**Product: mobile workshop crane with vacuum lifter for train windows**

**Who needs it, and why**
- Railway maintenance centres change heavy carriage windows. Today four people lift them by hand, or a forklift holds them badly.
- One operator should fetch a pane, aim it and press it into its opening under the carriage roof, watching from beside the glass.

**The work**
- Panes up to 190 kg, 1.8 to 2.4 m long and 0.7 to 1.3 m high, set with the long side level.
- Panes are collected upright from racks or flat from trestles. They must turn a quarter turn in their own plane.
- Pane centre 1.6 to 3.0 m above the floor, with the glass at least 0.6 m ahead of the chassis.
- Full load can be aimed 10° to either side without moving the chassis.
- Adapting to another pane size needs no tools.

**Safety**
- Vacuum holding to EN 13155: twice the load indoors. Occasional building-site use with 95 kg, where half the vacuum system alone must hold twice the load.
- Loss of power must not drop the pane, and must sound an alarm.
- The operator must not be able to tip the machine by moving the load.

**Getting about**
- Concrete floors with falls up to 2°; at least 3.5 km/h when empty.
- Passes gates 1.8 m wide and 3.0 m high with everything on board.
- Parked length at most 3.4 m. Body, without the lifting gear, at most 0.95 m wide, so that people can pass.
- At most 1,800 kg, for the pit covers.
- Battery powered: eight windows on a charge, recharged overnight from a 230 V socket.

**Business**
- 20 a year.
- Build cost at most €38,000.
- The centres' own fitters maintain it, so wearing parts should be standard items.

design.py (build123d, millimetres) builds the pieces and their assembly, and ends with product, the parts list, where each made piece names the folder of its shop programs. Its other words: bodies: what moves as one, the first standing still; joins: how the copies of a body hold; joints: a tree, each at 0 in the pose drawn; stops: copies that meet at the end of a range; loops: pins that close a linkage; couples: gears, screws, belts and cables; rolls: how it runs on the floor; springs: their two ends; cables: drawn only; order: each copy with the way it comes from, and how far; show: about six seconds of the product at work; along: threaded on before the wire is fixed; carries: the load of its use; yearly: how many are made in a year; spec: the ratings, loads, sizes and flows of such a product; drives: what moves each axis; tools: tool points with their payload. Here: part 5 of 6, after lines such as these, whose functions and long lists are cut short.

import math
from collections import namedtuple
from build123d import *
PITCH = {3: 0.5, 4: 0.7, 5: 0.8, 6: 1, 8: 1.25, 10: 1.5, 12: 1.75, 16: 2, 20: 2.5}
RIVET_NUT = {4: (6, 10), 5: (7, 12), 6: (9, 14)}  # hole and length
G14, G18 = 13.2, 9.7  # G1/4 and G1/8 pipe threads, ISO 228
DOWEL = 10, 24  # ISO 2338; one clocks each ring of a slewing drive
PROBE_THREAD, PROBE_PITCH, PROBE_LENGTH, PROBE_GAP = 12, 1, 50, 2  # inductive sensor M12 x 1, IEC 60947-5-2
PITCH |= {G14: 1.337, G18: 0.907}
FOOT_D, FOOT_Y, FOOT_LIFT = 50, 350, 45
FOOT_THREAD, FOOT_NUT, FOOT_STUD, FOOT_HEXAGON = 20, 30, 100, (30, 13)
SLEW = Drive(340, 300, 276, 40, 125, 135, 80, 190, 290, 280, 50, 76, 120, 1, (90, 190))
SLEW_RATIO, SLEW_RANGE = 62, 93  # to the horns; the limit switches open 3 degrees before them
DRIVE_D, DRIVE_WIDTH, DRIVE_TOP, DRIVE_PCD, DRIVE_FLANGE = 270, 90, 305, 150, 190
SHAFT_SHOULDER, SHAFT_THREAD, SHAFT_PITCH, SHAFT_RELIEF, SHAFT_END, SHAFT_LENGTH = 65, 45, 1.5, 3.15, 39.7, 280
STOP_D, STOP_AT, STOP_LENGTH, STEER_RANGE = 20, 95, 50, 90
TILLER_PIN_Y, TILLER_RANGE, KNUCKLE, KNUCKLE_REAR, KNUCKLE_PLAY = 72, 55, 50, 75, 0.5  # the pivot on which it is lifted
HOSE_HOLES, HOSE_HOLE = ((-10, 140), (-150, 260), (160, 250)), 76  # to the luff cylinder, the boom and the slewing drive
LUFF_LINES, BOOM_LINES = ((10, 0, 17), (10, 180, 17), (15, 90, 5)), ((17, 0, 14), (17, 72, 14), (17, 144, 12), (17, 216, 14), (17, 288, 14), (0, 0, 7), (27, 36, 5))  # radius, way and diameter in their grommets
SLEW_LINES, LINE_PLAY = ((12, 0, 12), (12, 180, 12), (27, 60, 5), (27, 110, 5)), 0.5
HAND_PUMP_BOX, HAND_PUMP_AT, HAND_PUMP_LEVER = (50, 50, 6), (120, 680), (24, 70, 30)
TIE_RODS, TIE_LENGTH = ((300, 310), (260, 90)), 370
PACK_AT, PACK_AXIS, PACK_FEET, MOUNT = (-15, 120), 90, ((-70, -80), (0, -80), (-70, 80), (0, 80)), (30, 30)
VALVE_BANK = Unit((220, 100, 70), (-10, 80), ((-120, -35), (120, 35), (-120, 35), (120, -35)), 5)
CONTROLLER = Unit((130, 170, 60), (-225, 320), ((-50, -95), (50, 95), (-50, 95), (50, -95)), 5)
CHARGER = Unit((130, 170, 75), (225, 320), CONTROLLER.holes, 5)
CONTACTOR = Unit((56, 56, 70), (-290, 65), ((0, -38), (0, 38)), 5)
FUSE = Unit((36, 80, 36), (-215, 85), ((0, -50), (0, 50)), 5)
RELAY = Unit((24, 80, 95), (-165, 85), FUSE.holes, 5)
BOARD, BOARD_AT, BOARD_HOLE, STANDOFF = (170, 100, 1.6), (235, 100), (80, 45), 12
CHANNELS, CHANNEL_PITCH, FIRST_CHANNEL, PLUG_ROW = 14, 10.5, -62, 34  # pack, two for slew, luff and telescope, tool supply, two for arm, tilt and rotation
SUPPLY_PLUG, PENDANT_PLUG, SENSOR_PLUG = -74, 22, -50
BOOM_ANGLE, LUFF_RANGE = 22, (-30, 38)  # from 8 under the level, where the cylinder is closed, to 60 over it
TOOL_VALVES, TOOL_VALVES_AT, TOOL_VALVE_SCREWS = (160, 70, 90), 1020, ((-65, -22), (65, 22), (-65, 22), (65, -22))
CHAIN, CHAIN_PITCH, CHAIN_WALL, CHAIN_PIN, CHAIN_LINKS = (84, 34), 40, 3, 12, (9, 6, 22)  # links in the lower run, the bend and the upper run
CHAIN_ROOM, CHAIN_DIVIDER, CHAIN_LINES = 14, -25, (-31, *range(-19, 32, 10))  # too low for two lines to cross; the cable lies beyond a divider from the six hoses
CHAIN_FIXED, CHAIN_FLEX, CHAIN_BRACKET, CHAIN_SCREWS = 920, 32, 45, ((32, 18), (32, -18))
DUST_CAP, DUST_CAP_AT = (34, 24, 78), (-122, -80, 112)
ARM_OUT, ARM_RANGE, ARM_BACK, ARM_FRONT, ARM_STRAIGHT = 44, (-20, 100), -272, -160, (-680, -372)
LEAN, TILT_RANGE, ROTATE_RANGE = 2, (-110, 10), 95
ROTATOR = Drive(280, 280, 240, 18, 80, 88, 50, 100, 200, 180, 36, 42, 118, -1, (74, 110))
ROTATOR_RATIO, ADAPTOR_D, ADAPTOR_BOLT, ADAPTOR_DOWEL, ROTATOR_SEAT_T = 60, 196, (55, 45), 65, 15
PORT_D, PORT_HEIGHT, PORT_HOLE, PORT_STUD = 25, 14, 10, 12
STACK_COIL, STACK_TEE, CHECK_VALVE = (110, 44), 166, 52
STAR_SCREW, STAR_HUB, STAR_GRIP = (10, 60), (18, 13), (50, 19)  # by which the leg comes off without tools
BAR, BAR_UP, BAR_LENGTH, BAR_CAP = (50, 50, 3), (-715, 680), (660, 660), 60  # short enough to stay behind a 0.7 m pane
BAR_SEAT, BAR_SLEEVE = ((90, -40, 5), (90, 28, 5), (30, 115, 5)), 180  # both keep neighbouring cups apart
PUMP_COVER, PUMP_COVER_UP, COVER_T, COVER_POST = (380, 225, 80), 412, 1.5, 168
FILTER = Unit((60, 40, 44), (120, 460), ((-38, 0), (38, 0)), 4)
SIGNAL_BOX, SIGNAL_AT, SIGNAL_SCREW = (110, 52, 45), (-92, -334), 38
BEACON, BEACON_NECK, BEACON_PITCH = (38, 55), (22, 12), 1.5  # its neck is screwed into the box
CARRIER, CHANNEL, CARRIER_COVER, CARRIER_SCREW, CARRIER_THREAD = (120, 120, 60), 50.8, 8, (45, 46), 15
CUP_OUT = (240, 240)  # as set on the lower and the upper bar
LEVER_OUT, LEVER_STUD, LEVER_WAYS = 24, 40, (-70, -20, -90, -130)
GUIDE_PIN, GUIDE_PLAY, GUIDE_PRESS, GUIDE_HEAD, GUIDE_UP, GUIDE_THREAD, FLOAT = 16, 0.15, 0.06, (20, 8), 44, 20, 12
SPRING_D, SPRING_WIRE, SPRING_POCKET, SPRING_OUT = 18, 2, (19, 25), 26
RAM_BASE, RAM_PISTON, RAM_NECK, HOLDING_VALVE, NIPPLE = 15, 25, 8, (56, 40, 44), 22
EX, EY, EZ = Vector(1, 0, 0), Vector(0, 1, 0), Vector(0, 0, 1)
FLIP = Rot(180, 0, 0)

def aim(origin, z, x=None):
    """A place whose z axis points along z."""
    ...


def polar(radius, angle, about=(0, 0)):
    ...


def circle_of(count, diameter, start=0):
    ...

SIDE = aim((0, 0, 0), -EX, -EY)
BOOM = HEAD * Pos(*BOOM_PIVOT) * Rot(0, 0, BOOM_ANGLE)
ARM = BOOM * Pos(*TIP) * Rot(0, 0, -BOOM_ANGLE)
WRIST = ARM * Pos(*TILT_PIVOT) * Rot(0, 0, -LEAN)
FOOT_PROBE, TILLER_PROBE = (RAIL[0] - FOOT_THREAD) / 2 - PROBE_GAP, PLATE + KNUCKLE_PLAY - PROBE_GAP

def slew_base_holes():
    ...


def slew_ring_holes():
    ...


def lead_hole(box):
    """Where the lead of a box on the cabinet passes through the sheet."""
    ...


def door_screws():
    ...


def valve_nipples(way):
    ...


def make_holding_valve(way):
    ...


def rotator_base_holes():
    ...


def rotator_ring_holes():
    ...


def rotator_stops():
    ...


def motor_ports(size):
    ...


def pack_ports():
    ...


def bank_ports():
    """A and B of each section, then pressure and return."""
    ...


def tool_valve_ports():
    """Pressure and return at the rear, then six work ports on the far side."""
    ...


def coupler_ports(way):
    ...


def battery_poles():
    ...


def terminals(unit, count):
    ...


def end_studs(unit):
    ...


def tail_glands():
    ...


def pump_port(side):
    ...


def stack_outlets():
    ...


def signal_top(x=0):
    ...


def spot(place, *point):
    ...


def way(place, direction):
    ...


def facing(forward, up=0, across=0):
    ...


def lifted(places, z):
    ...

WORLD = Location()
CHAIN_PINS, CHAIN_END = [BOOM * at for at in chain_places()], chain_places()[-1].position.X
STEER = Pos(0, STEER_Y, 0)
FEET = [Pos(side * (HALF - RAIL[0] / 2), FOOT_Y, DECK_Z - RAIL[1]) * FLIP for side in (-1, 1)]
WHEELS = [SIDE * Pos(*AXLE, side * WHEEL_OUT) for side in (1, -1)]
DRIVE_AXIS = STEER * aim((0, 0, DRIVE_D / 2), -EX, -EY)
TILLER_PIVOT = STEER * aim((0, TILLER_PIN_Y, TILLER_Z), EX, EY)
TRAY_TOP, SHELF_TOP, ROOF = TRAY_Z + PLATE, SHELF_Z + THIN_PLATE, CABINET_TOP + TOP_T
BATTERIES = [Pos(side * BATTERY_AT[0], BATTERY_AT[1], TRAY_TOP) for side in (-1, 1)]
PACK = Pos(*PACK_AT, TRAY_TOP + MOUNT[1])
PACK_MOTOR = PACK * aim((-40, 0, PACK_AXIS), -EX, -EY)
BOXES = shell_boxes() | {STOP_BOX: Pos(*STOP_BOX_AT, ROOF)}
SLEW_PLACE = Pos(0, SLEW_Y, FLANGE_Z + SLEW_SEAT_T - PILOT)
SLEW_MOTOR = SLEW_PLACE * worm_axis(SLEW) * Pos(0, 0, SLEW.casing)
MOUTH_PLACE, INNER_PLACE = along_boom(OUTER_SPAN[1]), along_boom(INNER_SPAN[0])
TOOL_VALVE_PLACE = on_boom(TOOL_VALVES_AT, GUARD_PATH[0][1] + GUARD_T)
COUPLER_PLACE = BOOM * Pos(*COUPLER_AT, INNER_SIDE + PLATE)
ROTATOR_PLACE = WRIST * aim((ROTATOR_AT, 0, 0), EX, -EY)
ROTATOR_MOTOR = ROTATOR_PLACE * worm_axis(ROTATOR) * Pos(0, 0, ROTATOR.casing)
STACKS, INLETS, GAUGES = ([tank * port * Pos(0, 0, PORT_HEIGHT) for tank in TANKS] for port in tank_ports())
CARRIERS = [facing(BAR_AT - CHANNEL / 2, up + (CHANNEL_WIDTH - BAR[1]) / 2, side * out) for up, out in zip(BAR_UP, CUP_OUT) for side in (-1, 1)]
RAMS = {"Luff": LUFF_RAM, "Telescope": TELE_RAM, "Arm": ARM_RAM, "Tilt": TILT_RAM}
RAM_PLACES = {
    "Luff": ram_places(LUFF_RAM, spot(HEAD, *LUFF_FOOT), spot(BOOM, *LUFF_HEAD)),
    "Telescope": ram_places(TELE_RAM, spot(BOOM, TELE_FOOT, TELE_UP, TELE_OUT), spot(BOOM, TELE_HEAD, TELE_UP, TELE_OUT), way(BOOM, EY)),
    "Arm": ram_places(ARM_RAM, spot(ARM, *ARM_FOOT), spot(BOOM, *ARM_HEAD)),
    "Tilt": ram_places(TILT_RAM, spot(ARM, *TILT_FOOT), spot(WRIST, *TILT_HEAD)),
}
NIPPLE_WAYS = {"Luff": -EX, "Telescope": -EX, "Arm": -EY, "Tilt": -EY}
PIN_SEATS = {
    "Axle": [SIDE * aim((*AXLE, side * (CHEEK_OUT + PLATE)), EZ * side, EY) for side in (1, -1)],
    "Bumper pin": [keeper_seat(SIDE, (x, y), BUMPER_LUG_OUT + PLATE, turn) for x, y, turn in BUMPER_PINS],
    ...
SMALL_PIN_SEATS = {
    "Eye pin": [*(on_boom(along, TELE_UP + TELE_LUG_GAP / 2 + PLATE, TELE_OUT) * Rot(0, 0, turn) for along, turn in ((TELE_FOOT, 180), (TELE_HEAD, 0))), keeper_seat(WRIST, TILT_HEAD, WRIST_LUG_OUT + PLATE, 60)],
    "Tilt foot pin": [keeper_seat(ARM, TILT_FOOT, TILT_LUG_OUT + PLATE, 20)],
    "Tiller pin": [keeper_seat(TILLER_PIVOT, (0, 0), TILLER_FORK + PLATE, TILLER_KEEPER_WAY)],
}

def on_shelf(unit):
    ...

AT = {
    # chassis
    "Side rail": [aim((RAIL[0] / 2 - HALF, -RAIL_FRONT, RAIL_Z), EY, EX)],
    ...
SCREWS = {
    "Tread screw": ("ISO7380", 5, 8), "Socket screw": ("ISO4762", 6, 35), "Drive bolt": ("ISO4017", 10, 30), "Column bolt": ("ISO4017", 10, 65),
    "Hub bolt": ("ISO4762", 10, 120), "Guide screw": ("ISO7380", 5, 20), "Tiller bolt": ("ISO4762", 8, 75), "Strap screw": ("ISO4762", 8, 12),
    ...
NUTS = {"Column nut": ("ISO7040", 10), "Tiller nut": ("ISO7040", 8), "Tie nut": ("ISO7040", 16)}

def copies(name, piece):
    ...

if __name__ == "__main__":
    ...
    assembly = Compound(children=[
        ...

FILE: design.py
        *copies("Telescope valve", make_holding_valve(NIPPLE_WAYS["Telescope"])),  # Telescope valve
        *copies("Arm valve", make_holding_valve(NIPPLE_WAYS["Arm"])),  # Arm valve
        *copies("Tilt valve", make_holding_valve(NIPPLE_WAYS["Tilt"])),  # Tilt valve
    ])


# ---------------------------------------------------------------- the pieces: made
GREY, BLUE, DARK, ARM_BLUE, RED = "#8f9498 paint", "#0b3f86 paint", "#3a3d42 paint", "#2f5f96 paint", "#b8320f paint"
ZINC, BLACK, BLACK_PAINT, RUBBER = "zinc steel", "black plastic", "black paint", "black rubber"
S355, S235, DC01, PIN_STEEL = "structural steel S355", "mild steel S235", "steel DC01", "alloy steel 42CrMo4"
ALLOY, ACETAL = "aluminium 6061-T6", "acetal (POM)"

WELDMENTS = {
    "chassis": ("Side rail", "Far rail", "Cross member", "Column bearer", "Deck", "Skirt", "Foot nut", "Outer cheek", "Inner cheek", "Wheel hood", "Bumper lug", "Lug bridge", "Column",
                "Steering web", "Steering plate", "Upper steering plate", "Cabinet post", "Rear post", "Shelf ledge"),
    "pedestal": ("Column cap", "Pedestal", "Pedestal flange"),  # its seat is milled before it is welded onto the column
    "tray": ("Tray", "Battery stop", "Strap catch"),
    "bumper": ("Bumper beam", "Bumper band", "Rear strut", "Front strut"),
    "steering": ("Steering shaft", "Steering flange", "Steering stop"),
    "fork": ("Tiller hub", "Tiller cheek", "Tiller stop"),
    "tiller": ("Tiller knuckle", "Tiller"),
    "head": ("Turret plate", "Head plate", "Head web", "Pivot boss", "Foot boss", "Hose peg"),
    "boom": ("Outer boom", "Tail cap", "Boom lug", "Boom bush tube", "Luff boss", "Mouth ring", "Doubler", "Telescope lug"),
    "guard": ("Guard side", "Guard floor", "Rest post"),
    "telescope": ("Inner boom", "Nose cap", "Tip cheek", "Tip bush tube", "Arm rod lug", "Chain shoe", "Telescope rod lug"),
    "arm": ("Arm plate", "Arm back", "Arm boss", "Tilt lug", "Striker"),
    "wrist": ("Wrist lug", "Wrist plate", "Wrist bush tube"),
    "spine": ("Adaptor", "Spine", "Hub plate"),  # its seat is milled before the rest of the frame is welded on
    "frame": ("Vacuum tank", "Tank cap", "Tank port", "Mast pad", "Mast", "Bar seat", "Bar sleeve", "Lower bar", "Upper bar", "Bar cap", "Pump plate", "Gusset"),
    "leg": ("Leg", "Leg spacer"),
}
PAINT = {"guard": BLACK_PAINT, "fork": BLACK_PAINT, "tiller": BLACK_PAINT, "boom": DARK, "telescope": "#63676b paint", "arm": ARM_BLUE}
MADE = [
    *((S355, PAINT.get(weldment, GREY), names) for weldment, names in WELDMENTS.items()),
    (S355, GREY, ("Steering collar",)),
    (PIN_STEEL, "steel", (*PIN_SEATS, *SMALL_PIN_SEATS)),
    ("stainless steel 303", "steel", ("Guide pin",)),
    (DC01, ZINC, ("Mouth shim",)),
    (S235, ZINC, ("Gib", "Keeper", "Small keeper", "Bearing spacer", "Wheel spacer", "Battery strap", "Shelf", "Long pipe", "Short pipe")),
    (S235, BLACK_PAINT, ("Ballast plate", "Steering column")),
    (DC01, BLUE, ("Cabinet shell", "Rear hood", "Front top", "Rear top", "Service door", "Roof hatch")),
    (DC01, GREY, ("Pump cover",)),
    ("aluminium 5052-H32", "aluminium", ("Tread plate",)),
    (ALLOY, RED, ("Carrier", "Carrier cover", "Cup plate")),
    (ALLOY, "aluminium", ("Cup stem",)),
    (ACETAL, BLACK, ("Socket", "Column guide", "Mouth pad", "Tail pad")),
    ("spring steel", "steel", ("Cup spring",)),
    ("FR4", "green", ("Valve driver board",)),
]
SAME_SHAPE = {"Telescope rod lug": "Telescope lug", "Wrist bush tube": "Tip bush tube", "Upper bar": "Lower bar"}


# ---------------------------------------------------------------- the pieces: bought
def thread(d, place, length, male=False, pitch=None):
    """A thread that runs from a place along its -z."""
    return {"male": male, "d": d, "pitch": pitch or PITCH[d], "from": list(place.position), "to": list(spot(place, 0, 0, -length))}


def tapped(d, holes, z, depth):
    return [thread(d, Pos(x, y, z) * (FLIP if z == 0 else WORLD), depth) for x, y in holes]


def stud(d, length):
    return [thread(d, WORLD, length, True)]


def bought(name, material, finish, grams, threads=None):
    return {"bought": name, "material": material, "finish": finish, "grams": grams} | ({"threads": threads} if threads else {})


def worm_drive(name, title, finish, grams, housing, wheel, drum=None):
    parts = zip(("housing", "drum", "wheel", "worm"), grams, (housing, drum, wheel, None))
    return {f"{name} {part}": bought(title, "steel", finish, weight, threads) for part, weight, threads in parts}


def cylinder(name, grams, more=""):
    ram = RAMS[name]
    title = f"hydraulic cylinder {ram.bore}/{ram.rod} x {ram.stroke}, 18 MPa, with double counterbalance valve{more}"
    return {f"{name} {part}": bought(title, "steel", finish, weight) for part, finish, weight in zip(("barrel", "rod", "valve"), (BLACK_PAINT, "chrome", ZINC), (*grams, 800))}


FRONT_WHEEL, DRIVE_UNIT = "twin wheel 280 x 200, polyurethane on cast iron, 2000 kg", "drive wheel 270 x 90, crowned tyre, motor 24 V 2 kW, gearbox 25:1, spring brake"
POWER_PACK, TILLER_UNIT = "hydraulic power pack 24 V 2 kW, 18 MPa, 5 l/min, with starting contactor", "tiller head with throttle and belly switch"
PENDANT_UNIT, CUP_UNIT = "pendant control 24 V, 14 buttons, second release button, speed dial and emergency stop", "suction cup 250, NBR on an aluminium disc"
STACK_UNIT, CHAIN_UNIT = "3/2 vacuum release valve G1/4, 24 V 6 W, holds without power, with vacuum switch, ball valve and tee", "energy chain 84 x 34, R 86, with a divider and end brackets"
SIGNAL_UNIT = "vacuum warning box 24 V 3 W, with on/off switch, beacon, buzzer and a standby battery for the power-fail alarm"
SLEW_UNIT, ROTATOR_UNIT = (f"hydraulic motor with {ratio}:1 worm gearbox, slewing ring {size.d} and multi-turn absolute encoder" for ratio, size in ((SLEW_RATIO, SLEW), (ROTATOR_RATIO, ROTATOR)))
BOUGHT = {
    **{name: {"bought": f"{standard} M{d}x{length}"} for name, (standard, d, length) in SCREWS.items()},
    **{name: {"bought": f"{standard} M{d}"} for name, (standard, d) in NUTS.items()},
    "Cup screw": {"bought": "ISO4762 M6x20", "finish": ZINC},
    "Slew bolt": {"bought": "ISO4762 M12x50", "finish": "brass"},  # yellow passivated
    "Socket washer": {"bought": "ISO7089 M6"},
    "Slew washer": {"bought": "ISO7089 M12"},
    "Dowel": {"bought": "ISO2338 {}x{}".format(*DOWEL)},
    "Pad washer": bought("large washer ISO 7093 M6", "steel", ZINC, 3),
    "Guide washer": bought("large washer ISO 7093 M8, stainless", "stainless steel 304", "steel", 6),
    "Tail shim": bought("shim ring 25 x 36 x 1.5, DIN 988", "steel", "steel", 6),
    "Thumb screw": bought("knurled thumb screw M5 x 10, DIN 653", "steel", ZINC, 11, stud(5, 10)),
    "Hatch nut": bought("blind rivet nut M5, flush head, sealed", "steel", ZINC, 2, [thread(5, WORLD, RIVET_NUT[5][1])]),
    "Keeper washer": bought("large washer ISO 7093 M10", "steel", ZINC, 12),
    "Small keeper washer": bought("large washer ISO 7093 M8", "steel", ZINC, 6),
    "Stem seal": {"bought": "ORING 54x2.5", "material": "rubber NBR"},
    **{name: bought(f"blind rivet nut M{d}, flush head", "steel", ZINC, grams, [thread(d, WORLD, RIVET_NUT[d][1])]) for name, d, grams in (("Box nut", 4, 1.2), ("Roof nut", 5, 1.8), ("Socket nut", 6, 3.9))},
    "Tie rod": {"bought": f"ROD M16x{TIE_LENGTH}"},
    "Wheel bearing outer": {"bought": "BEARING 6205"},
    "Wheel bearing inner": {"bought": "BEARING 6205"},
    "Stabiliser foot": bought("steel levelling foot M20 x 100, base 50, 2500 kg", "steel", ZINC, 500, stud(FOOT_THREAD, FOOT_STUD)),
    "Foot sensor": bought("inductive sensor M12 x 1, 24 V, PNP with make and break outputs, 4 mm", "brass", "nickel", 35, [thread(PROBE_THREAD, WORLD, FOOT_PROBE, True, PROBE_PITCH)]),
    "Tiller sensor": bought("inductive sensor M12 x 1, 24 V, three wires, PNP, make, 4 mm", "brass", "nickel", 35, [thread(PROBE_THREAD, WORLD, TILLER_PROBE, True, PROBE_PITCH)]),
    "Cable bush": bought("cable bush for a 20 hole", "LDPE", BLACK, 2),
    "Wheel centre": bought(FRONT_WHEEL, "cast iron", BLACK_PAINT, 16000),
    "Tyre": bought(FRONT_WHEEL, "rubber", RUBBER, 3000),
    "Steering cup": bought("taper roller bearing 30210", "bearing steel 100Cr6", "steel", 200),
    "Steering cone": bought("taper roller bearing 30210", "bearing steel 100Cr6", "steel", 350),
    "Steering seal": bought("shaft seal 65 x 90 x 10, DIN 3760", "rubber NBR", RUBBER, 45),
    "Steering nut": bought("self-locking shaft nut KM9, M45 x 1.5", "steel", "steel", 120, [thread(SHAFT_THREAD, FLIP, 10, pitch=SHAFT_PITCH)]),
    "Drive case": bought(DRIVE_UNIT, "cast iron", BLACK_PAINT, 22000, tapped(10, circle_of(4, DRIVE_PCD, 45), DRIVE_TOP, 20)),
    "Drive motor": bought(DRIVE_UNIT, "steel", BLACK_PAINT, 13000),
    "Drive brake": bought(DRIVE_UNIT, "steel", ZINC, 2200),
    "Drive rim": bought(DRIVE_UNIT, "cast iron", BLACK_PAINT, 9000),
    "Drive tyre": bought(DRIVE_UNIT, "rubber", RUBBER, 2000),
    "Tiller head": bought(TILLER_UNIT, "PA6-GF30", BLACK, 1900),
    "Belly button": bought(TILLER_UNIT, "PA6", "red plastic", 60),
    "Battery": bought("traction battery 12 V 120 Ah, lead-acid", "PP", BLACK, 36000),
    "Pack mount": bought("rubber mount 30 x 30, M8 stud and socket", "rubber NR", RUBBER, 55, stud(8, 8) + tapped(8, [(0, 0)], MOUNT[1], 12)),
    "Pack block": bought(POWER_PACK, "aluminium", "aluminium", 4500),
    "Pack motor": bought(POWER_PACK, "steel", BLACK_PAINT, 9000),
    "Pack tank": bought(POWER_PACK, "steel", BLACK_PAINT, 5500),
    "Valve bank": bought("valve bank, pressure-compensated proportional flow regulator 0.2 to 5 l/min, three 4/3 and one 4/2 solenoid sections with hand overrides, 6 MPa relief on the luff's rod side, 24 V 30 W, 18 MPa", "steel", ZINC, 11600),
    "Traction controller": bought("traction controller 24 V 150 A with brake output, creep and inhibit inputs", "aluminium", "aluminium", 1700),
    "Charger": bought("battery charger 230 V to 24 V 20 A", "aluminium", "aluminium", 2200),
    "Main contactor": bought("main contactor 24 V 250 A", "PA6-GF30", BLACK, 600),
    "Main fuse": bought("fuse box with terminals: 250 A power, 30 A charge, 15 A control, 7.5 A vacuum", "PA6-GF30", BLACK, 180),
    "Moment limiter": bought("load moment limiter 24 V 3 W, with sensor bus, an interlock for each pendant button and a ramped proportional output", "ABS", BLACK, 400),
    "Earth tag": bought("ring terminal M5 for 1.5 mm2", "copper", "tin", 2),
    "Safety relay": bought("safety relay 24 V, two channels", "PA6", "yellow plastic", 200),
    "Board standoff": bought("hexagon standoff M3 x 12, male and female", "brass", "brass", 3, stud(3, 6) + tapped(3, [(0, 0)], STANDOFF, 9)),
    "Cover standoff": bought("hexagon standoff M5 x 80, male and female", "steel", ZINC, 34, stud(5, 8) + tapped(5, [(0, 0)], PUMP_COVER[2], 15)),
    **{f"{name} grommet": bought(f"split membrane grommet for a 76 hole, pierced for the {name.lower()}'s {len(lines)} lines", "rubber NBR", RUBBER, 40) for name, lines in (("Luff", LUFF_LINES), ("Boom", BOOM_LINES), ("Slew", SLEW_LINES))},
    "Lead grommet": bought("open grommet for a 16 hole", "rubber EPDM", RUBBER, 3),
    "Key switch": bought("key switch 24 V (off, on) with charge indicator, boxed", "ABS", BLACK, 180),
    "Pendant socket": bought("rectangular connector, 24 poles, hood and base", "aluminium", "#6f6c68 paint", 450),
    "Charging inlet": bought("charging inlet 230 V with 10 A fuse, cord grip and cap, boxed", "PA6", "light grey plastic", 350),
    "Inlet cap": bought("charging inlet 230 V with 10 A fuse, cord grip and cap, boxed", "PA6", BLACK, 25),
    "Hand pump": bought("emergency hand pump, 18 MPa, with lever", "steel", BLACK_PAINT, 450),
    "Hand pump knob": bought("emergency hand pump, 18 MPa, with lever", "PA6", "red plastic", 20),
    "Stop station": bought("emergency stop station, two break contacts", "PC", "yellow plastic", 170),
    "Stop button": bought("emergency stop station, two break contacts", "PC", "red plastic", 25),
    "Pendant": bought(PENDANT_UNIT, "PP", "#d9c25a plastic", 850),
    "Pendant band": bought(PENDANT_UNIT, "TPE", BLACK, 8),
    "Pendant button": bought(PENDANT_UNIT, "PP", BLACK, 3),
    "Pendant dial": bought(PENDANT_UNIT, "PP", BLACK, 8),
    "Pendant stop": bought(PENDANT_UNIT, "PP", "red plastic", 15),
    **worm_drive("Slew", SLEW_UNIT, "#3f4540 paint", (26000, 8000, 17000, 3000), tapped(12, slew_base_holes(), 0, 28), tapped(12, slew_ring_holes(), SLEW.top, 28)),
    "Slew encoder": bought(SLEW_UNIT, "aluminium", "aluminium", 300),
    "Slew motor": bought(SLEW_UNIT, "cast iron", BLACK_PAINT, 7000),
    **worm_drive("Rotator", ROTATOR_UNIT, GREY, (10000, 4000, 7000, 1500), tapped(10, rotator_base_holes(), 0, 16), tapped(12, rotator_ring_holes(), ROTATOR.top, 28), tapped(12, rotator_stops(), ROTATOR.height, 28)),
    "Rotator encoder": bought(ROTATOR_UNIT, "aluminium", "aluminium", 300),
    "Rotator motor": bought(ROTATOR_UNIT, "cast iron", BLACK_PAINT, 3000),
    "Slew sensor": bought("inductive limit switch 24 V, three wires, PNP, opens within 20 mm, boxed", "PBT-GF30", BLACK, 110),
    "Length sensor": bought("draw-wire length sensor 1000 mm, 24 V 1 W, on the bus", "aluminium", BLACK_PAINT, 450),
    "Wire post": bought("hexagon standoff M6 x 25, male and female", "steel", ZINC, 15, stud(6, 8)),
    "Inclinometer": bought("inclinometer 24 V 0.5 W, with bus in and out", "aluminium", BLACK_PAINT, 70),
    **cylinder("Luff", (7700, 4600), ", and a pressure sensor on each side"),
    **cylinder("Telescope", (6200, 4700)),
    **cylinder("Arm", (6800, 4400)),
    **cylinder("Tilt", (3000, 1600)),
    "Boom bush": bought("flanged bronze bush 30 x 38 x 30, ISO 4379", "phosphor bronze", "bronze", 130),
    "Arm bush": bought("flanged bronze bush 25 x 32 x 20, ISO 4379", "phosphor bronze", "bronze", 65),
    "Guide bush": bought("oil-filled sintered bronze bush 16 x 20 x 20", "phosphor bronze", "bronze", 15),
    "Grease nipple": bought("grease nipple M6, DIN 71412 A", "steel", ZINC, 3, stud(6, 5.5)),
    "Rest buffer": bought("rubber buffer 40 x 65, M8 stud", "rubber NR", RUBBER, 120, stud(8, 20)),
    "Tool valves": bought("valve block, three 4/3 solenoid sections with hand overrides, 24 V 20 W, 18 MPa", "aluminium", BLACK_PAINT, 4200, tapped(6, TOOL_VALVE_SCREWS, 0, 14)),
    "Saddle base": bought("pipe clamp for 50 mm, DIN 3015", "PP", BLACK, 45),
    "Saddle cap": bought("pipe clamp for 50 mm, DIN 3015", "PP", BLACK, 50),
    "Pipe clamp": bought("twin pipe clamp for 12 mm, DIN 3015", "PP", BLACK, 28),
    "Pipe union": bought("cutting-ring union 12L, DIN 2353", "steel", ZINC, 80),
    "Tail box": bought("junction box with inclinometer, 24 V 1 W", "PC", "#2b2d30 plastic", 900),
    **{name: bought(CHAIN_UNIT, "PA6-GF30", "#a9adb0 plastic", 30) for name in ("Chain link", "Fixed chain end", "Moving chain end")},
    "Multi coupler": bought("multi-coupler, six lines and a plug, 25 MPa", "steel", ZINC, 1800),
    "Dust cap": bought("dust cap for the multi-coupler", "PVC", "red plastic", 35),
    "Mast plug": bought("tube plug 60 x 60", "LDPE", BLACK, 20),
    "Leg plug": bought("tube plug 50 x 50", "LDPE", BLACK, 14),
    "Vacuum pump": bought("twin-head diaphragm vacuum pump 24 V 40 W, 30 l/min, push-in ports for 8 mm", "aluminium", BLACK_PAINT, 1100),
    "Vacuum filter": bought("vacuum filter with water trap, push-in ports for 8 mm", "PC", BLACK, 90),
    "Vacuum control": bought("vacuum controller 24 V, two circuits, two-button release", "ABS", "light grey plastic", 180),
    "Stack union": bought("male stud coupling G1/4 to 12L, DIN 2353", "brass", "brass", 55, stud(G14, PORT_STUD)),
    "Valve stack": bought(STACK_UNIT, "brass", "brass", 490),
    "Release solenoid": bought(STACK_UNIT, "PA6", BLACK, 150),
    "Check valve": bought("check valve G1/4 with push-in end for 8 mm", "brass", "brass", 80, stud(G14, PORT_STUD)),
    "Vacuum gauge": bought("vacuum gauge 63, back entry G1/4", "steel", BLACK_PAINT, 120, stud(G14, PORT_STUD)),
    "Signal box": bought(SIGNAL_UNIT, "ABS", "#b9a96a plastic", 160,
                         tapped(5, [(side * SIGNAL_SCREW, 0) for side in (1, -1)], 0, 12) + [thread(BEACON_NECK[0], signal_top(), BEACON_NECK[1] + 3, False, BEACON_PITCH)]),
    "Beacon": bought(SIGNAL_UNIT, "PC", "orange plastic", 40, [thread(BEACON_NECK[0], WORLD, BEACON_NECK[1], True, BEACON_PITCH)]),
    "Clamping lever": bought("clamping lever M8 x 40", "zinc", BLACK_PAINT, 85, stud(8, LEVER_STUD)),
    "Leg screw": bought("star-grip screw M10 x 60", "steel", BLACK_PAINT, 130, stud(*STAR_SCREW)),
    "Cup fitting": bought("push-in fitting G1/8 for 8 mm tube", "brass", "nickel", 14, stud(G18, 6)),
    "Cup disc": bought(CUP_UNIT, "aluminium", "#1a4fa0 paint", 860),
    "Cup seal": bought(CUP_UNIT, "rubber NBR", "#1a4fa0 rubber", 460),
}
PIECES = {name: {"folder": SAME_SHAPE.get(name, name).lower().replace(" ", "_"), "material": material, "finish": finish} for material, finish, names in MADE for name in names} | BOUGHT


# ---------------------------------------------------------------- what moves as one, and what is joined
def each(*names):
    """Copies by name: "Tyre" is every tyre, "Tyre-2" the second."""
    return [copy for name in names for copy in (some(name, *range(1, len(AT[name]) + 1)) if name in AT else [name])]


def some(name, *numbers):
    return [f"{name}-{k}" for k in numbers]


def share(number, count, *names):
    """The copies that belong to one of "count" like sub-assemblies."""
    return [f"{name}-{(number - 1) * len(AT[name]) // count + k + 1}" for name in names for k in range(len(AT[name]) // count)]


def place_of(copy):
    name, number = copy.rsplit("-", 1)
    return AT[name][int(number) - 1]


def keeper_of(pin_copy):
    """A pin's keeper, the washer and screw on the pin, and the anchor screw."""
    small = pin_copy in each(*SMALL_PIN_SEATS)
    number = each(*(SMALL_PIN_SEATS if small else PIN_SEATS)).index(pin_copy) + 1
    return [f"{name}-{number}" for name in (("Small keeper", "Small keeper washer", "Small keeper screw", "Small anchor screw") if small else ("Keeper", "Keeper washer", "Keeper screw", "Anchor screw"))]


def pins(*names):
    return [copy for pin_copy in each(*names) for copy in (pin_copy, *keeper_of(pin_copy))]


def link_body(number):
    return f"link {number}" if number > 1 else "boom"


SWINGING_RAMS, CUP_NUMBERS = ("Luff", "Arm", "Tilt"), (1, 2, 3, 4)
RING_BOLTS = share(2, 2, "Slew washer", "Slew bolt")
BODIES = {
    "chassis": each(*WELDMENTS["chassis"], *WELDMENTS["pedestal"]),
    **{f"front wheel {k}": share(k, 2, "Wheel centre", "Tyre", "Wheel bearing outer") for k in (1, 2)},
    **{f"foot {k}": [foot] for k, foot in enumerate(each("Stabiliser foot"), 1)},
    "steering": each(*WELDMENTS["steering"], *WELDMENTS["fork"], "Steering cone", "Steering nut", "Drive case", "Drive motor", "Drive brake", "Drive bolt", "Steering column", "Column bolt", "Hub bolt",
                     "Column nut", "Tiller sensor") + pins("Tiller pin"),
    "tiller": each(*WELDMENTS["tiller"], "Tiller head", "Belly button", "Tiller bolt", "Tiller nut"),
    "drive wheel": each("Drive rim", "Drive tyre"),
    "slew worm": each("Slew worm"),
    "head": each(*WELDMENTS["head"], "Slew wheel", "Dowel-2", *RING_BOLTS) + pins("Head pin"),
    "boom": each(*WELDMENTS["boom"], *WELDMENTS["guard"], "Boom bush", "Grease nipple-1", "Mouth shim", "Mouth pad", "Pad washer", "Pad screw", "Guard screw", "Rest buffer", "Tool valves", "Tool valve screw", "Saddle base", "Saddle cap",
                 "Saddle screw", "Long pipe", "Short pipe", "Pipe union", "Pipe clamp", "Clamp screw", "Tail box", "Boom top screw", "Fixed chain end", "Chain link-1", "Telescope barrel",
                 "Telescope valve", "Length sensor", "Reel screw") + pins("Luff pin", "Eye pin-1"),
    "telescope": each(*WELDMENTS["telescope"], "Tail shim", "Tail pad", "Wire post", "Arm bush-1", "Arm bush-2", "Grease nipple-2", "Moving chain end", "Shoe screw", "Multi coupler", "Coupler screw") + pins("Arm rod pin", "Eye pin-2"),
    "dust cap": each("Dust cap"),
    "arm": each(*WELDMENTS["arm"], *share(1, 2, "Inclinometer", "Inclinometer screw")) + pins("Arm pin", "Tilt foot pin"),
    "wrist": each(*WELDMENTS["wrist"], "Arm bush-3", "Arm bush-4", "Grease nipple-3", "Rotator housing", "Rotator drum", "Rotator motor", "Rotator encoder", "Rotator stop", "Wrist bolt", "Dowel-3",
                  *share(2, 2, "Inclinometer", "Inclinometer screw")) + pins("Eye pin-3"),
    "rotator worm": each("Rotator worm"),
    "frame": each(*WELDMENTS["spine"], *WELDMENTS["frame"], "Rotator wheel", "Adaptor bolt", "Dowel-4", "Mast plug", *WELDMENTS["leg"], "Leg plug", "Leg screw", "Vacuum pump", "Vacuum filter", "Vacuum control", "Pump screw", "Cover standoff",
                  "Pump cover", "Cover screw", "Stack union", "Valve stack", "Release solenoid", "Check valve", "Vacuum gauge", "Signal box", "Beacon", "Signal screw"),
    **{f"{name.lower()} barrel": each(f"{name} barrel", f"{name} valve") for name in SWINGING_RAMS},
    **{f"{name.lower()} rod": each(f"{name} rod") for name in RAMS},
    **{link_body(k): [link] for k, link in enumerate(each("Chain link"), 1) if k > 1},
    **{f"carrier {k}": share(k, 4, "Carrier", "Carrier cover", "Carrier screw", "Gib", "Guide bush", "Cup spring") for k in CUP_NUMBERS},
    **{f"lever {k}": share(k, 4, "Clamping lever") for k in CUP_NUMBERS},
    **{f"cup {k}": share(k, 4, "Guide pin", "Guide washer", "Guide pin screw", "Cup plate", "Cup stem", "Stem seal", "Stem screw", "Cup fitting", "Cup disc", "Cup seal", "Cup screw") for k in CUP_NUMBERS},
}


def joined(how, *pairs):
    """Each copy of the first name is joined to its share of the second."""
    joins = []
    for first, second in pairs:
        many, few = sorted((each(first), each(second)), key=len, reverse=True)
        joins += [[copy, few[k * len(few) // len(many)], how] for k, copy in enumerate(many)]
    return joins


GROMMETS = "Luff grommet", "Boom grommet", "Slew grommet"
RAILS, STEERING_PLATES = ("Side rail", "Far rail"), ("Steering plate", "Upper steering plate")
JOINS = [
    *joined("weld", *((name, rail) for name in ("Cross member", "Column bearer", "Deck") for rail in RAILS), ("Column bearer", "Deck"), ("Skirt", "Deck"), *zip(each("Foot nut"), RAILS),
            *zip(each("Outer cheek"), RAILS), ("Inner cheek", "Cross member-1"), ("Wheel hood", "Cross member-1"), ("Wheel hood", "Outer cheek"), ("Wheel hood", "Inner cheek"), ("Bumper lug", "Cross member-1"),
            ("Bumper lug", "Lug bridge"), ("Column", "Deck"), ("Column cap", "Column"), ("Pedestal", "Column cap"), ("Pedestal flange", "Pedestal"), ("Steering web", "Column"),
            *((plate, other) for plate in STEERING_PLATES for other in ("Steering web", "Column")), ("Cabinet post", "Deck"), ("Rear post", "Deck"), ("Shelf ledge", "Cabinet post")),
    *joined("weld", ("Bumper beam", "Bumper band"), ("Rear strut", "Bumper beam"), ("Front strut", "Bumper beam"), ("Rear strut", "Bumper band"), ("Front strut", "Bumper band")),
    *joined("weld", ("Steering flange", "Steering shaft"), ("Steering stop", "Steering flange"), ("Tiller cheek", "Tiller hub"), ("Tiller cheek", "Tiller stop"), ("Tiller", "Tiller knuckle"), ("Battery stop", "Tray"), ("Strap catch", "Tray")),
    *joined("weld", ("Head plate", "Turret plate"), ("Head web", "Turret plate"), ("Head web", "Head plate-1"), ("Head web", "Head plate-2"), ("Pivot boss", "Head plate"), ("Foot boss", "Head plate"), ("Hose peg", "Head plate")),
    *joined("weld", *((name, "Outer boom") for name in ("Tail cap", "Boom lug", "Mouth ring", "Doubler", "Telescope lug")), ("Boom bush tube", "Boom lug"), ("Luff boss", "Boom lug")),
    *joined("weld", ("Guard side", "Guard floor"), ("Rest post", "Guard floor")),
    *joined("weld", *((name, "Inner boom") for name in ("Nose cap", "Tip cheek", "Arm rod lug", "Chain shoe")), ("Tip bush tube", "Tip cheek"), ("Telescope rod lug", "Tip cheek-1")),
    *joined("weld", ("Arm plate", "Arm back"), ("Arm boss", "Arm plate"), ("Tilt lug", "Arm back"), ("Tilt lug", "Striker"), ("Wrist lug", "Wrist plate"), ("Wrist lug", "Wrist bush tube")),
    *joined("weld", *((name, "Spine") for name in ("Adaptor", "Vacuum tank", "Hub plate", "Pump plate", "Gusset")), ("Tank cap", "Vacuum tank"), ("Tank port", "Vacuum tank"), ("Mast pad", "Vacuum tank"),
            ("Pump plate", "Vacuum tank-2"), ("Gusset", "Vacuum tank-1"),
            *((name, "Mast") for name in ("Hub plate", "Mast pad", "Bar seat", "Bar sleeve")), ("Lower bar", "Bar seat"), ("Upper bar", "Bar sleeve"), ("Leg spacer", "Leg"),
            *((cap, bar) for k, bar in enumerate(("Lower bar", "Upper bar"), 1) for cap in share(k, 2, "Bar cap"))),
    *joined("press", ("Wheel bearing outer", "Wheel centre"), ("Steering cup", "Steering collar"), ("Steering seal", "Steering collar"), ("Steering cone-1", "Steering shaft"), ("Boom bush", "Boom bush tube"),
            *((bush, tube) for k, tube in enumerate(("Tip bush tube", "Wrist bush tube"), 1) for bush in share(k, 2, "Arm bush")),
            ("Mast plug", "Mast"), ("Leg plug", "Leg"), ("Tail pad", "Inner boom"), ("Guide bush", "Carrier"), ("Guide pin", "Cup plate"), ("Cable bush-1", "Deck"), ("Cable bush-2", "Column"),
            *zip(each("Dowel"), ("Pedestal flange", "Turret plate", "Wrist plate", "Adaptor"))),
    # a grommet is squeezed in, and holds by its lip
    *joined("press", *((grommet, "Front top") for grommet in GROMMETS), ("Lead grommet", "Rear top")),
    *joined("crimp", *((nut, "Cabinet shell") for nut in each("Box nut")[:-2]), *((nut, "Rear top") for nut in each("Box nut")[-2:]), ("Roof nut", "Rear top"),
            *((nut, "Cabinet shell" if k < len(door_screws()) else "Front top") for k, nut in enumerate(each("Hatch nut"))),
            *((nut, f"Bumper beam-{1 + (place_of(nut).position.X > 0)}") for nut in each("Socket nut"))),
    # a union's cutting ring bites into its pipe
    *joined("crimp", *((union, pipe) for k, pipe in enumerate(each("Long pipe", "Short pipe"), 1) for union in share(k, 4, "Pipe union")), ("Stack union", "Valve stack")),
    *joined("clamp", *((pipe, clamp) for pipe in each("Long pipe") for clamp in some("Pipe clamp", 1, 2, 3, 4)), *((pipe, clamp) for pipe in each("Short pipe") for clamp in some("Pipe clamp", 5, 6))),
    *joined("rests", ("Pendant", "Front top")),
]


# ---------------------------------------------------------------- axes
def hinge(name, on, place, limits=None, moves=None, **more):
    return {"name": name, "type": "hinge", "on": on, "moves": moves or name, "at": list(place.position), "axis": list(way(place, EZ))} | ({"range": list(limits)} if limits else {}) | more


def slide(name, on, place, along, limits, **more):
    return hinge(name, on, place, limits, **more) | {"type": "slide", "axis": list(way(place, along))}


def rod_travel(name):
    barrel, piston_rod = RAM_PLACES[name]
    out = (piston_rod.position - barrel.position).length
    return round(-out, 2), round(RAMS[name].stroke - out, 2)


def carrier_travel(number):
    """From the seat or sleeve in the bar's middle to the cap at its end."""
    row, side = divmod(number - 1, 2)
    ends = (BAR_SEAT[0][0], BAR_SLEEVE / 2)[row] + CARRIER[0] / 2, BAR_LENGTH[row] / 2 - CARRIER[0] / 2
    return sorted((2 * side - 1) * (end - CUP_OUT[row]) for end in ends)


def link_range(pin_number):
    """What is left of a link's swing, from where it stands; the first that swings lies on the boom and can only rise."""
    # the links have no stop against bending backward
    turn = round(way(CHAIN_PINS[pin_number - 1], EX).get_angle(way(CHAIN_PINS[pin_number], EX)))
    return turn - CHAIN_FLEX, turn + CHAIN_FLEX * (pin_number > 1)


RAM_ENDS = {"Luff": ("head", "boom"), "Telescope": ("boom", "telescope"), "Arm": ("arm", "telescope"), "Tilt": ("arm", "wrist")}
UNPARKED = {"luff": 12}  # the frame's leg is lifted out of its socket
LOOSEN = 180  # of a clamping lever, which is lifted and re-engaged; it can be screwed right out
JOINTS = [
    *(hinge(f"front wheel {k}", "chassis", at) for k, at in enumerate(WHEELS, 1)),
    *(hinge(f"foot {k}", "chassis", at, (0, 360 * FOOT_LIFT / PITCH[FOOT_THREAD]), type="screw", pitch=PITCH[FOOT_THREAD]) for k, at in enumerate(FEET, 1)),  # the floor stops it
    hinge("steering", "chassis", STEER, (-STEER_RANGE, STEER_RANGE), holds_by="hand"),
    hinge("drive wheel", "steering", DRIVE_AXIS),
    hinge("tiller", "steering", TILLER_PIVOT, (0, TILLER_RANGE), holds_by="hand"),  # let go, it sinks onto its stop, where the brake is on
    hinge("slew", "chassis", SLEW_PLACE, (-SLEW_RANGE, SLEW_RANGE), "head"),
    hinge("slew worm", "chassis", AT["Slew worm"][0]),
    hinge("luff", "head", BOOM, LUFF_RANGE, "boom"),
    slide("telescope", "boom", INNER_PLACE, EZ, rod_travel("Telescope"), after=UNPARKED),
    hinge("dust cap", "telescope", AT["Dust cap"][0] * aim((0, 0, DUST_CAP[2]), EY), slack=True),
    hinge("arm", "telescope", ARM, ARM_RANGE),
    hinge("tilt", "arm", WRIST, TILT_RANGE, "wrist"),
    hinge("rotate", "wrist", ROTATOR_PLACE, (-ROTATE_RANGE, ROTATE_RANGE), "frame"),
    hinge("rotator worm", "wrist", AT["Rotator worm"][0]),
    *(hinge(f"{name.lower()} barrel", RAM_ENDS[name][0], RAM_PLACES[name][0]) for name in SWINGING_RAMS),
    *(slide(f"{name.lower()} rod", f"{name.lower()} barrel", RAM_PLACES[name][1], EX, rod_travel(name)) for name in SWINGING_RAMS),
    slide("telescope rod", "boom", RAM_PLACES["Telescope"][1], EX, rod_travel("Telescope"), after=UNPARKED),
    *(hinge(link_body(k + 1), link_body(k), CHAIN_PINS[k], link_range(k), limp=True) for k in range(1, sum(CHAIN_LINKS))),
    *(slide(f"carrier {k}", "frame", at, EX, carrier_travel(k), after={f"lever {k}": LOOSEN}, holds_by=[f"Gib-{k}", "Lower bar-1" if k < 3 else "Upper bar-1"]) for k, at in enumerate(CARRIERS, 1)),
    *(hinge(f"lever {k}", f"carrier {k}", at, (0, LOOSEN), type="screw", pitch=PITCH[8]) for k, at in enumerate(AT["Clamping lever"], 1)),
    *(slide(f"cup {k}", f"carrier {k}", at, EZ, (-FLOAT, 0)) for k, at in enumerate(CARRIERS, 1)),
]
STOPS = [
    *({"joint": f"foot {k}", "at": 0, "between": [f"Stabiliser foot-{k}", f"Foot nut-{k}"]} for k in (1, 2)),
    *({"joint": "steering", "at": side * STEER_RANGE, "between": ["Steering stop-1", f"Steering web-{k}"]} for k, side in ((1, 1), (2, -1))),
    *({"joint": "tiller", "at": end, "between": ["Tiller knuckle-1", "Tiller stop-1"]} for end in (0, TILLER_RANGE)),
    *({"joint": "slew", "at": side * SLEW_RANGE, "between": [f"Head plate-{k}", "Pedestal flange-1"]} for k, side in ((1, -1), (2, 1))),
    *({"joint": "rotate", "at": side * ROTATE_RANGE, "between": ["Adaptor-1", f"Rotator stop-{k}"]} for k, side in ((1, 1), (2, -1))),
    *({"joint": "telescope", "at": end, "between": ["Telescope rod-1", "Telescope barrel-1"]} for end in rod_travel("Telescope")),
    *({"joint": f"carrier {k}", "at": end, "between": [f"Carrier-{k}", stop]} for k in CUP_NUMBERS
      for end, stop in zip(carrier_travel(k)[::-1 if k % 2 else 1], ("Bar seat-1" if k < 3 else "Bar sleeve-1", f"Bar cap-{k}"))),
    *({"joint": f"cup {k}", "at": -FLOAT, "between": [f"Cup plate-{k}", f"Carrier-{k}"]} for k in CUP_NUMBERS),
    *({"joint": f"cup {k}", "at": 0, "between": [f"Guide washer-{2 * k}", f"Carrier-{k}"]} for k in CUP_NUMBERS),
]
LOOPS = [{"between": [f"{name.lower()} rod", RAM_ENDS[name][1]], "at": list(spot(RAM_PLACES[name][1], RAMS[name].closed, 0, 0)), "axis": list(way(RAM_PLACES[name][1], EZ))} for name in RAMS]
LOOPS += [{"between": [link_body(sum(CHAIN_LINKS)), "telescope"], "at": list(CHAIN_PINS[-1].position), "axis": list(way(SIDE, EZ))}]
COUPLES = [
    {"follows": "slew worm", "drive": "slew", "ratio": SLEW_RATIO, "between": ["Slew worm-1", "Slew wheel-1"], "unit": True},
    {"follows": "rotator worm", "drive": "rotate", "ratio": ROTATOR_RATIO, "between": ["Rotator worm-1", "Rotator wheel-1"], "unit": True},
]
SPRINGS = [{"copy": f"Cup spring-{k + 1}", "from": [f"carrier {k // 2 + 1}", list(at.position)], "to": [f"cup {k // 2 + 1}", list(spot(at, 0, 0, SPRING_POCKET[1] + FLOAT))]} for k, at in enumerate(AT["Cup spring"])]

# The cylinders' torques are those of their push at 180 bar: rated with the shortest lever, peak with the longest.
# The speeds are the most that the flow regulator allows: slew 4.1 l/min, luff 1.9 to 4.3, telescope 2.8 to 4.5, arm 1.0 to 3.2, tilt 0.3 to 1.0, rotation 1.9.
# Only the drive wheel has a friction brake: counterbalance valves hold the cylinders, and the worms lock themselves
DRIVES = [
    {"joint": "drive wheel", "by": ["Drive motor-1", "Drive rim-1"], "rated": 230, "peak": 450, "speed": 470, "brake": True},
    {"joint": "slew", "by": ["Slew motor-1", "Slew worm-1"], "rated": 1500, "peak": 2200, "speed": 5, "brake": True},
    {"joint": "luff", "by": ["Luff barrel-1", "Luff rod-1"], "rated": 11900, "peak": 18700, "speed": 4, "brake": True},
    {"joint": "telescope", "by": ["Telescope barrel-1", "Telescope rod-1"], "rated": 13500, "peak": 22000, "speed": 60, "brake": True},
    {"joint": "arm", "by": ["Arm barrel-1", "Arm rod-1"], "rated": 4700, "peak": 11000, "speed": 5, "brake": True},
    {"joint": "tilt", "by": ["Tilt barrel-1", "Tilt rod-1"], "rated": 1450, "peak": 3500, "speed": 5, "brake": True},
    {"joint": "rotate", "by": ["Rotator motor-1", "Rotator worm-1"], "rated": 600, "peak": 900, "speed": 6, "brake": True},
]


# ---------------------------------------------------------------- hoses and cables
Station = namedtuple("Station", "body at way", defaults=[None])
RED_WIRE, EARTH_WIRE, GREY_CABLE, AIR_TUBE = "red rubber", "#9bb52a rubber", "#8a8d8f rubber", "#1646b4 plastic"
COIL_R = 26


def leaving(body, place, reach=0):
    return [Station(body, spot(place, 0, 0, reach), way(place, EZ))]


def entering(body, place, reach=0):
    return [Station(body, spot(place, 0, 0, reach), -way(place, EZ))]


def via(body, place, *points):
    return [Station(body, spot(place, *point)) for point in points]


def directed(stations):
    """Where a station has no way of its own, it takes that of the circle through its neighbours."""
    done = []
    for k, here in enumerate(stations):
        back, on = here.at - stations[max(k - 1, 0)].at, stations[min(k + 1, len(stations) - 1)].at - here.at
        ahead = back * on.length ** 2 + on * back.length ** 2 if back.length and on.length else back + on
        done.append(here._replace(way=(here.way or ahead).normalized()))
    return done


def cable(d, finish, *parts):
    return {"d": d, "finish": finish, "through": [[body, list(at), list(ahead)] for body, at, ahead in directed(sum(parts, []))]}


def bent(body, radius, *points):
    """Straight runs from point to point, with a bend at each."""
    spots, stations = [Vector(point) for point in points], []
    for before, here, after in zip(spots, spots[1:], spots[2:]):
        back, on = (here - before).normalized(), (after - here).normalized()
        leg = radius * math.tan(math.radians(back.get_angle(on)) / 2)
        stations += [Station(body, here - back * leg, back), Station(body, here + on * leg, on)]
    return stations


def wire(d, finish, first, points, last, body="chassis"):
    """A lead between two terminals that is laid in straight runs; a number is the height of the corner over a terminal."""
    ends = [Vector(end.position.X, end.position.Y, point) if isinstance(point, int) else point for end, point in ((first, points[0]), (last, points[-1]))]
    corners_between = [ends[0], *points[1:-1], ends[1]] if len(points) > 1 else ends[:1]
    return cable(d, finish, leaving(body, first), bent(body, 3.5 * d, first.position, *corners_between, last.position), entering(body, last))


def strand(stations, radius, angle):
    """One hose of a bundle, beside the bundle's middle line."""
    side, done = EX, []
    for body, at, ahead in directed(stations):
        side = (side - ahead * side.dot(ahead)).normalized()
        across, over = polar(radius, angle)
        done.append(Station(body, at + side * across + ahead.cross(side) * over, ahead))
    return done


def coil(turns, phase, *points):
    """A coiled tube on the frame about a line through the points, with a tail along that line at each end."""
    line, stations = Spline(*(spot(facing(0), *point) for point in points)), []
    side = AHEAD.rotate(Axis((0, 0, 0), line % 0), phase)
    for k in range(4 * turns + 1):
        ahead, middle = line % (k / 4 / turns), line @ (k / 4 / turns)
        side = (ahead.cross(side) if k else side - ahead * side.dot(ahead)).normalized()
        stations.append(Station("frame", middle + side * COIL_R, (ahead.cross(side) * math.tau * COIL_R * turns + ahead * line.length).normalized()))
    tails = [Station("frame", end.at + (end.way + line % part) * COIL_R * sign, line % part) for end, part, sign in ((stations[0], 0, -1), (stations[-1], 1, 1))]
    return [tails[0], *stations, tails[1]]


def on_frame(*points):
    """(across, up, forward) on the vacuum frame."""
    return via("frame", facing(0), *points)


def nipple(name, k):
    return AT[f"{name} valve"][0] * valve_nipples(NIPPLE_WAYS[name])[k] * Pos(0, 0, NIPPLE)


def top_of(unit, places, height):
    return [on_shelf(unit) * at * Pos(0, 0, height) for at in places]


def box_lead(box):
    return BOXES[box] * lead_hole(box) * FLIP


def roof_hole(hole, radius=0, angle=0):
    return Vector(*polar(radius, angle, HOSE_HOLES[hole]), ROOF)


def to_roof(first, hole, level, radius):
    """From a port on the shelf, across under the roof, and up through a grommet."""
    return leaving("chassis", first) + bent("chassis", radius, first.position, (first.position.X, first.position.Y, level), (hole.X, hole.Y, level), hole + UP * 50)


UP, FRONT, NEAR = EZ, -EY, -EX
ALONG, ACROSS = way(BOOM, EX), way(BOOM, EY)
AHEAD, ABOVE = way(WRIST, EX), way(WRIST, EY)
BANK, UNIONS = top_of(VALVE_BANK, bank_ports(), NIPPLE), lifted(AT["Pipe union"], 40)
TOOL_PORTS = [TOOL_VALVE_PLACE * at * Pos(0, 0, 12) for at in tool_valve_ports()]
COUPLER_IN, COUPLER_OUT = ([COUPLER_PLACE * at * Pos(0, 0, reach) for at in coupler_ports(side)] for side, reach in ((1, 14), (-1, 30)))
TAIL_GLANDS = [AT["Tail box"][0] * at * Pos(0, 0, 16) for at in tail_glands()]
OUTPUTS = [AT["Valve driver board"][0] * Pos(FIRST_CHANNEL + k * CHANNEL_PITCH, PLUG_ROW, BOARD[2]) for k in range(CHANNELS)]
SUPPLY_IN, PENDANT_IN, SENSORS_IN = (AT["Valve driver board"][0] * Pos(x, row * PLUG_ROW, BOARD[2]) for x, row in ((SUPPLY_PLUG, 1), (PENDANT_PLUG, -1), (SENSOR_PLUG, -1)))
LINK_POLE, PLUS_POLE, MINUS_POLE, OTHER_LINK_POLE = (battery * pole * Pos(0, 0, 18) for battery in BATTERIES for pole in battery_poles())
FUSE_STUDS, CONTACTOR_STUDS, RELAY_STUDS = (top_of(unit, end_studs(unit), 10) for unit in (FUSE, CONTACTOR, RELAY))
CONTROLLER_STUDS, CHARGER_STUDS = top_of(CONTROLLER, terminals(CONTROLLER, 5), 12), top_of(CHARGER, terminals(CHARGER, 3), 12)


def side_of(unit, out, x=0, y=0, z=20):
    """A plug on a side face of a unit on the shelf."""
    return on_shelf(unit) * aim((x + out.X * unit.size[0] / 2, y + out.Y * unit.size[1] / 2, z), out)


def pack_stud(y):
    return PACK_MOTOR * Pos(y, 84, 170)


def drive_stud(y):
    return AT["Drive motor"][0] * aim((y, 107, 72), EY)


# Oil, 180 bar: the pack feeds the valve bank; the bank feeds slew, luff, telescope and the tool valves; these feed arm, tilt and rotation.
REAR_LOOP = via("chassis", WORLD, (-170, 290, 1105), (-225, 395, 1150), (-305, 545, 1100), (-355, 640, 980), (-365, 650, 830), (-358, 685, 700), (-348, 770, 645), (-336, 850, 700), (-320, 880, 840), (-280, 905, 1006))
REAR_LOOP += via("boom", WORLD, (-180, 969, 1222), (-100, 1020, 1448), (-72, 1005, 1610))
FRONT_LOOP = via("chassis", WORLD, (-20, 95, 1085), (-45, 5, 1070), (-62, -50, 950), (-43, -62, 775), (50, -70, 700), (157, -70, 730), (202, -70, 860), (183, -70, 1000))
FRONT_LOOP += via("luff barrel", WORLD, (86, -58, 1160), (25, -42, 1265))
TOOL_LOOP = via("arm", WORLD, (-92, -1075, 2370), (-100, -1060, 2250), (-108, -1060, 2080), (-110, -1068, 1880), (-138, -1078, 1700), (-168, -1076, 1560), (-165, -1050, 1440), (-155, -950, 1378), (-140, -800, 1420), (-110, -711, 1560))


def rear_hose(k, first, last):
    radius, angle, d = BOOM_LINES[k]
    return cable(d, RUBBER, to_roof(first, roof_hole(1, radius, angle), 945, 50), strand([Station("chassis", roof_hole(1) + UP * 15, UP), *REAR_LOOP], radius, angle), entering("boom", last))


def through_chain(k):
    out = CHAIN_LINES[k]
    links = [Station(link_body(n + 1), spot(at, CHAIN_PITCH / 2, 0, out), way(at, EX)) for n, at in enumerate(CHAIN_PINS[:-1]) if n % 4 == 0 or 7 < n < 16]
    return [Station("boom", spot(CHAIN_PINS[0], -CHAIN_BRACKET, 0, out), -ALONG), *links, Station("telescope", spot(CHAIN_PINS[-1], 38, 0, out), ALONG)]


def chain_hose(k):
    along, last = TOOL_VALVES_AT + 24 * (k - 2.5), COUPLER_IN[5 - k]
    rise = via("boom", BOOM, (along + 10, 0, -92), (1055 + 10 * k, 125, -95), (1030 + 12 * k, 184, -38 + 7 * k))
    arch = [Station("telescope", last.position + ACROSS * 62 - ALONG * 26 - NEAR * 20)]
    return cable(8, RUBBER, leaving("boom", TOOL_PORTS[2 + k]), rise, through_chain(k + 1), arch, entering("telescope", last))


OIL = [
    *(cable(12, RUBBER, leaving("chassis", PACK * at, NIPPLE), [Station("chassis", last.position + Vector(0, 42, -42), UP)], entering("chassis", last)) for at, last in zip(pack_ports(), BANK[8:])),
    *(rear_hose(k, BANK[port], UNIONS[union]) for k, port, union in ((3, 1, 4), (4, 0, 6), (0, 3, 0), (1, 2, 2))),
    *(cable(d, RUBBER, leaving("chassis", BANK[4 + k]), strand([Station("chassis", roof_hole(0), UP), *FRONT_LOOP], radius, angle), entering("luff barrel", nipple("Luff", k))) for k, (radius, angle, d) in enumerate(LUFF_LINES[:2])),
    *(cable(SLEW_LINES[k][2], RUBBER, to_roof(BANK[6 + k], roof_hole(2, *SLEW_LINES[k][:2]), 945, 50), via("chassis", Pos(-18 * k, 0, -12 * k), (168, 290, 1105), (162, 400, 1130), (160 + 12 * k, 495 - 25 * k, 1250)),
            entering("chassis", SLEW_MOTOR * at, NIPPLE)) for k, at in enumerate(motor_ports(SLEW))),
    *(cable(12, RUBBER, leaving("boom", UNIONS[5 + 2 * k]), via("boom", BOOM, (55, 140 - 24 * k, 112)), entering("boom", nipple("Telescope", k))) for k in (0, 1)),
    *(cable(12, RUBBER, leaving("boom", UNIONS[1 + 2 * k]), via("boom", BOOM * Pos(0, -14 * k, 0), (900, 45, 95), (890, -30, 125 - 16 * k), (815, -62, 105 - 16 * k), (800, -52 + 6 * k, 30 - 25 * k)),
            entering("boom", TOOL_PORTS[1 - k])) for k in (0, 1)),
    *(chain_hose(k) for k in range(6)),
    *(cable(13, RUBBER, leaving("telescope", COUPLER_OUT[k]), strand(TOOL_LOOP, 12, 90 * k), via("tilt barrel", Pos(22 * k, 0, 0), (-60, -640, 1660)), entering("tilt barrel", nipple("Tilt", k))) for k in (0, 1)),
    *(cable(11, RUBBER, leaving("telescope", COUPLER_OUT[2 + k]), strand(TOOL_LOOP, 12, 180 + 90 * k),
            via("arm", Pos(0, 0, 13 * k), (-105 - 12 * k, -745, 1720), (-85 - 12 * k, -795, 1912), (-55, -820, 2030), (20, -815, 2065), (90 + 14 * k, -840, 1990), (104 + 28 * k, -900, 1800)),
            entering("wrist", ROTATOR_MOTOR * at, NIPPLE)) for k, at in enumerate(motor_ports(ROTATOR))),
    *(cable(8, RUBBER, leaving("telescope", COUPLER_OUT[4 + k]), via("arm", Pos(-14 * k, 0, 0), (-72, -1105, 2370), (-60, -1085, 2200)), via("arm barrel", Pos(22 * k, 0, 0), (-30, -1088, 2030), (-11, -1090, 1935)),
            entering("arm barrel", nipple("Arm", k))) for k in (0, 1)),
    *(wire(6, RUBBER, box_lead(HAND_PUMP_BOX) * Pos(out, 0, 0), [(-310 + out, 120 - out, 680), (-305 + 2 * out, 175, 740), (-305 + 2 * out, 175, 830), (-95 + 3 * out, 175 + 2 * out, 830)], side_of(VALVE_BANK, EY, x=-85 + 3 * out, z=35))
      for out in (3.5, -3.5)),
]

# Vacuum: each pump draws through its filter and check valve from one tank, which holds two cups that lie diagonally.
LOWER_TEE, UPPER_TEE = ([stack * at * Pos(0, 0, 24) for at in stack_outlets()] for stack in STACKS)
CUP_PORTS = lifted(AT["Cup fitting"], 20)
FILTER_PORTS = [at * FLIP for at in AT["Vacuum filter"]]
VACUUM = [
    *(cable(8, RUBBER, leaving("frame", pump * pump_port(side), 10), entering("frame", unit * aim((side * 10, -FILTER.size[1] / 2, 22), -EY))) for pump, unit, side in zip(AT["Vacuum pump"], AT["Vacuum filter"], (1, -1))),
    cable(8, RUBBER, leaving("frame", FILTER_PORTS[0]), on_frame((-108, 420, 215), (-120, 365, 218), (-190, 355, 208), (-243, 405, 202)), entering("frame", INLETS[1], CHECK_VALVE)),
    cable(8, RUBBER, leaving("frame", FILTER_PORTS[1]), on_frame((114, 425, 214), (95, 360, 215), (60, 280, 208), (36, 130, 208), (36, -130, 208), (55, -270, 208), (130, -335, 222), (250, -345, 232), (355, -315, 222), (385, -250, 208),
                                                                  (330, -200, 202), (265, -230, 202)), entering("frame", INLETS[0], CHECK_VALVE)),
    cable(8, AIR_TUBE, leaving("cup 1", CUP_PORTS[0]), on_frame((-200, -630, 395), (-105, -595, 325)), coil(22, 180, (-100, -525, 258), (-145, -522, 256), (-195, -505, 262), (-210, -430, 272)),
          on_frame((-187, -290, 215)), entering("frame", LOWER_TEE[1])),
    cable(8, AIR_TUBE, leaving("cup 2", CUP_PORTS[1]), on_frame((250, -590, 385)), coil(27, 0, (295, -410, 285), (285, -130, 255), (268, 125, 228)), on_frame((205, 230, 208)), entering("frame", UPPER_TEE[0])),
    cable(8, AIR_TUBE, leaving("cup 3", CUP_PORTS[2]), on_frame((-250, 520, 385), (-225, 450, 310)), coil(12, 40, (-165, 440, 255), (-125, 432, 236), (-90, 430, 232), (-62, 430, 232)),
          coil(13, 315, (62, 430, 232), (85, 432, 232), (125, 448, 234), (165, 470, 245)), on_frame((215, 500, 225)), entering("frame", UPPER_TEE[1])),
    cable(8, AIR_TUBE, leaving("cup 4", CUP_PORTS[3]), on_frame((262, 565, 408)), coil(24, 253, (295, 480, 345), (270, 390, 295), (215, 315, 265), (135, 286, 234), (95, 281, 232), (62, 280, 232)),
          coil(9, 315, (-62, 280, 232), (-80, 278, 232), (-108, 255, 232), (-116, 222, 232)), on_frame((-150, 80, 222), (-178, -60, 208)), entering("frame", LOWER_TEE[0])),
]
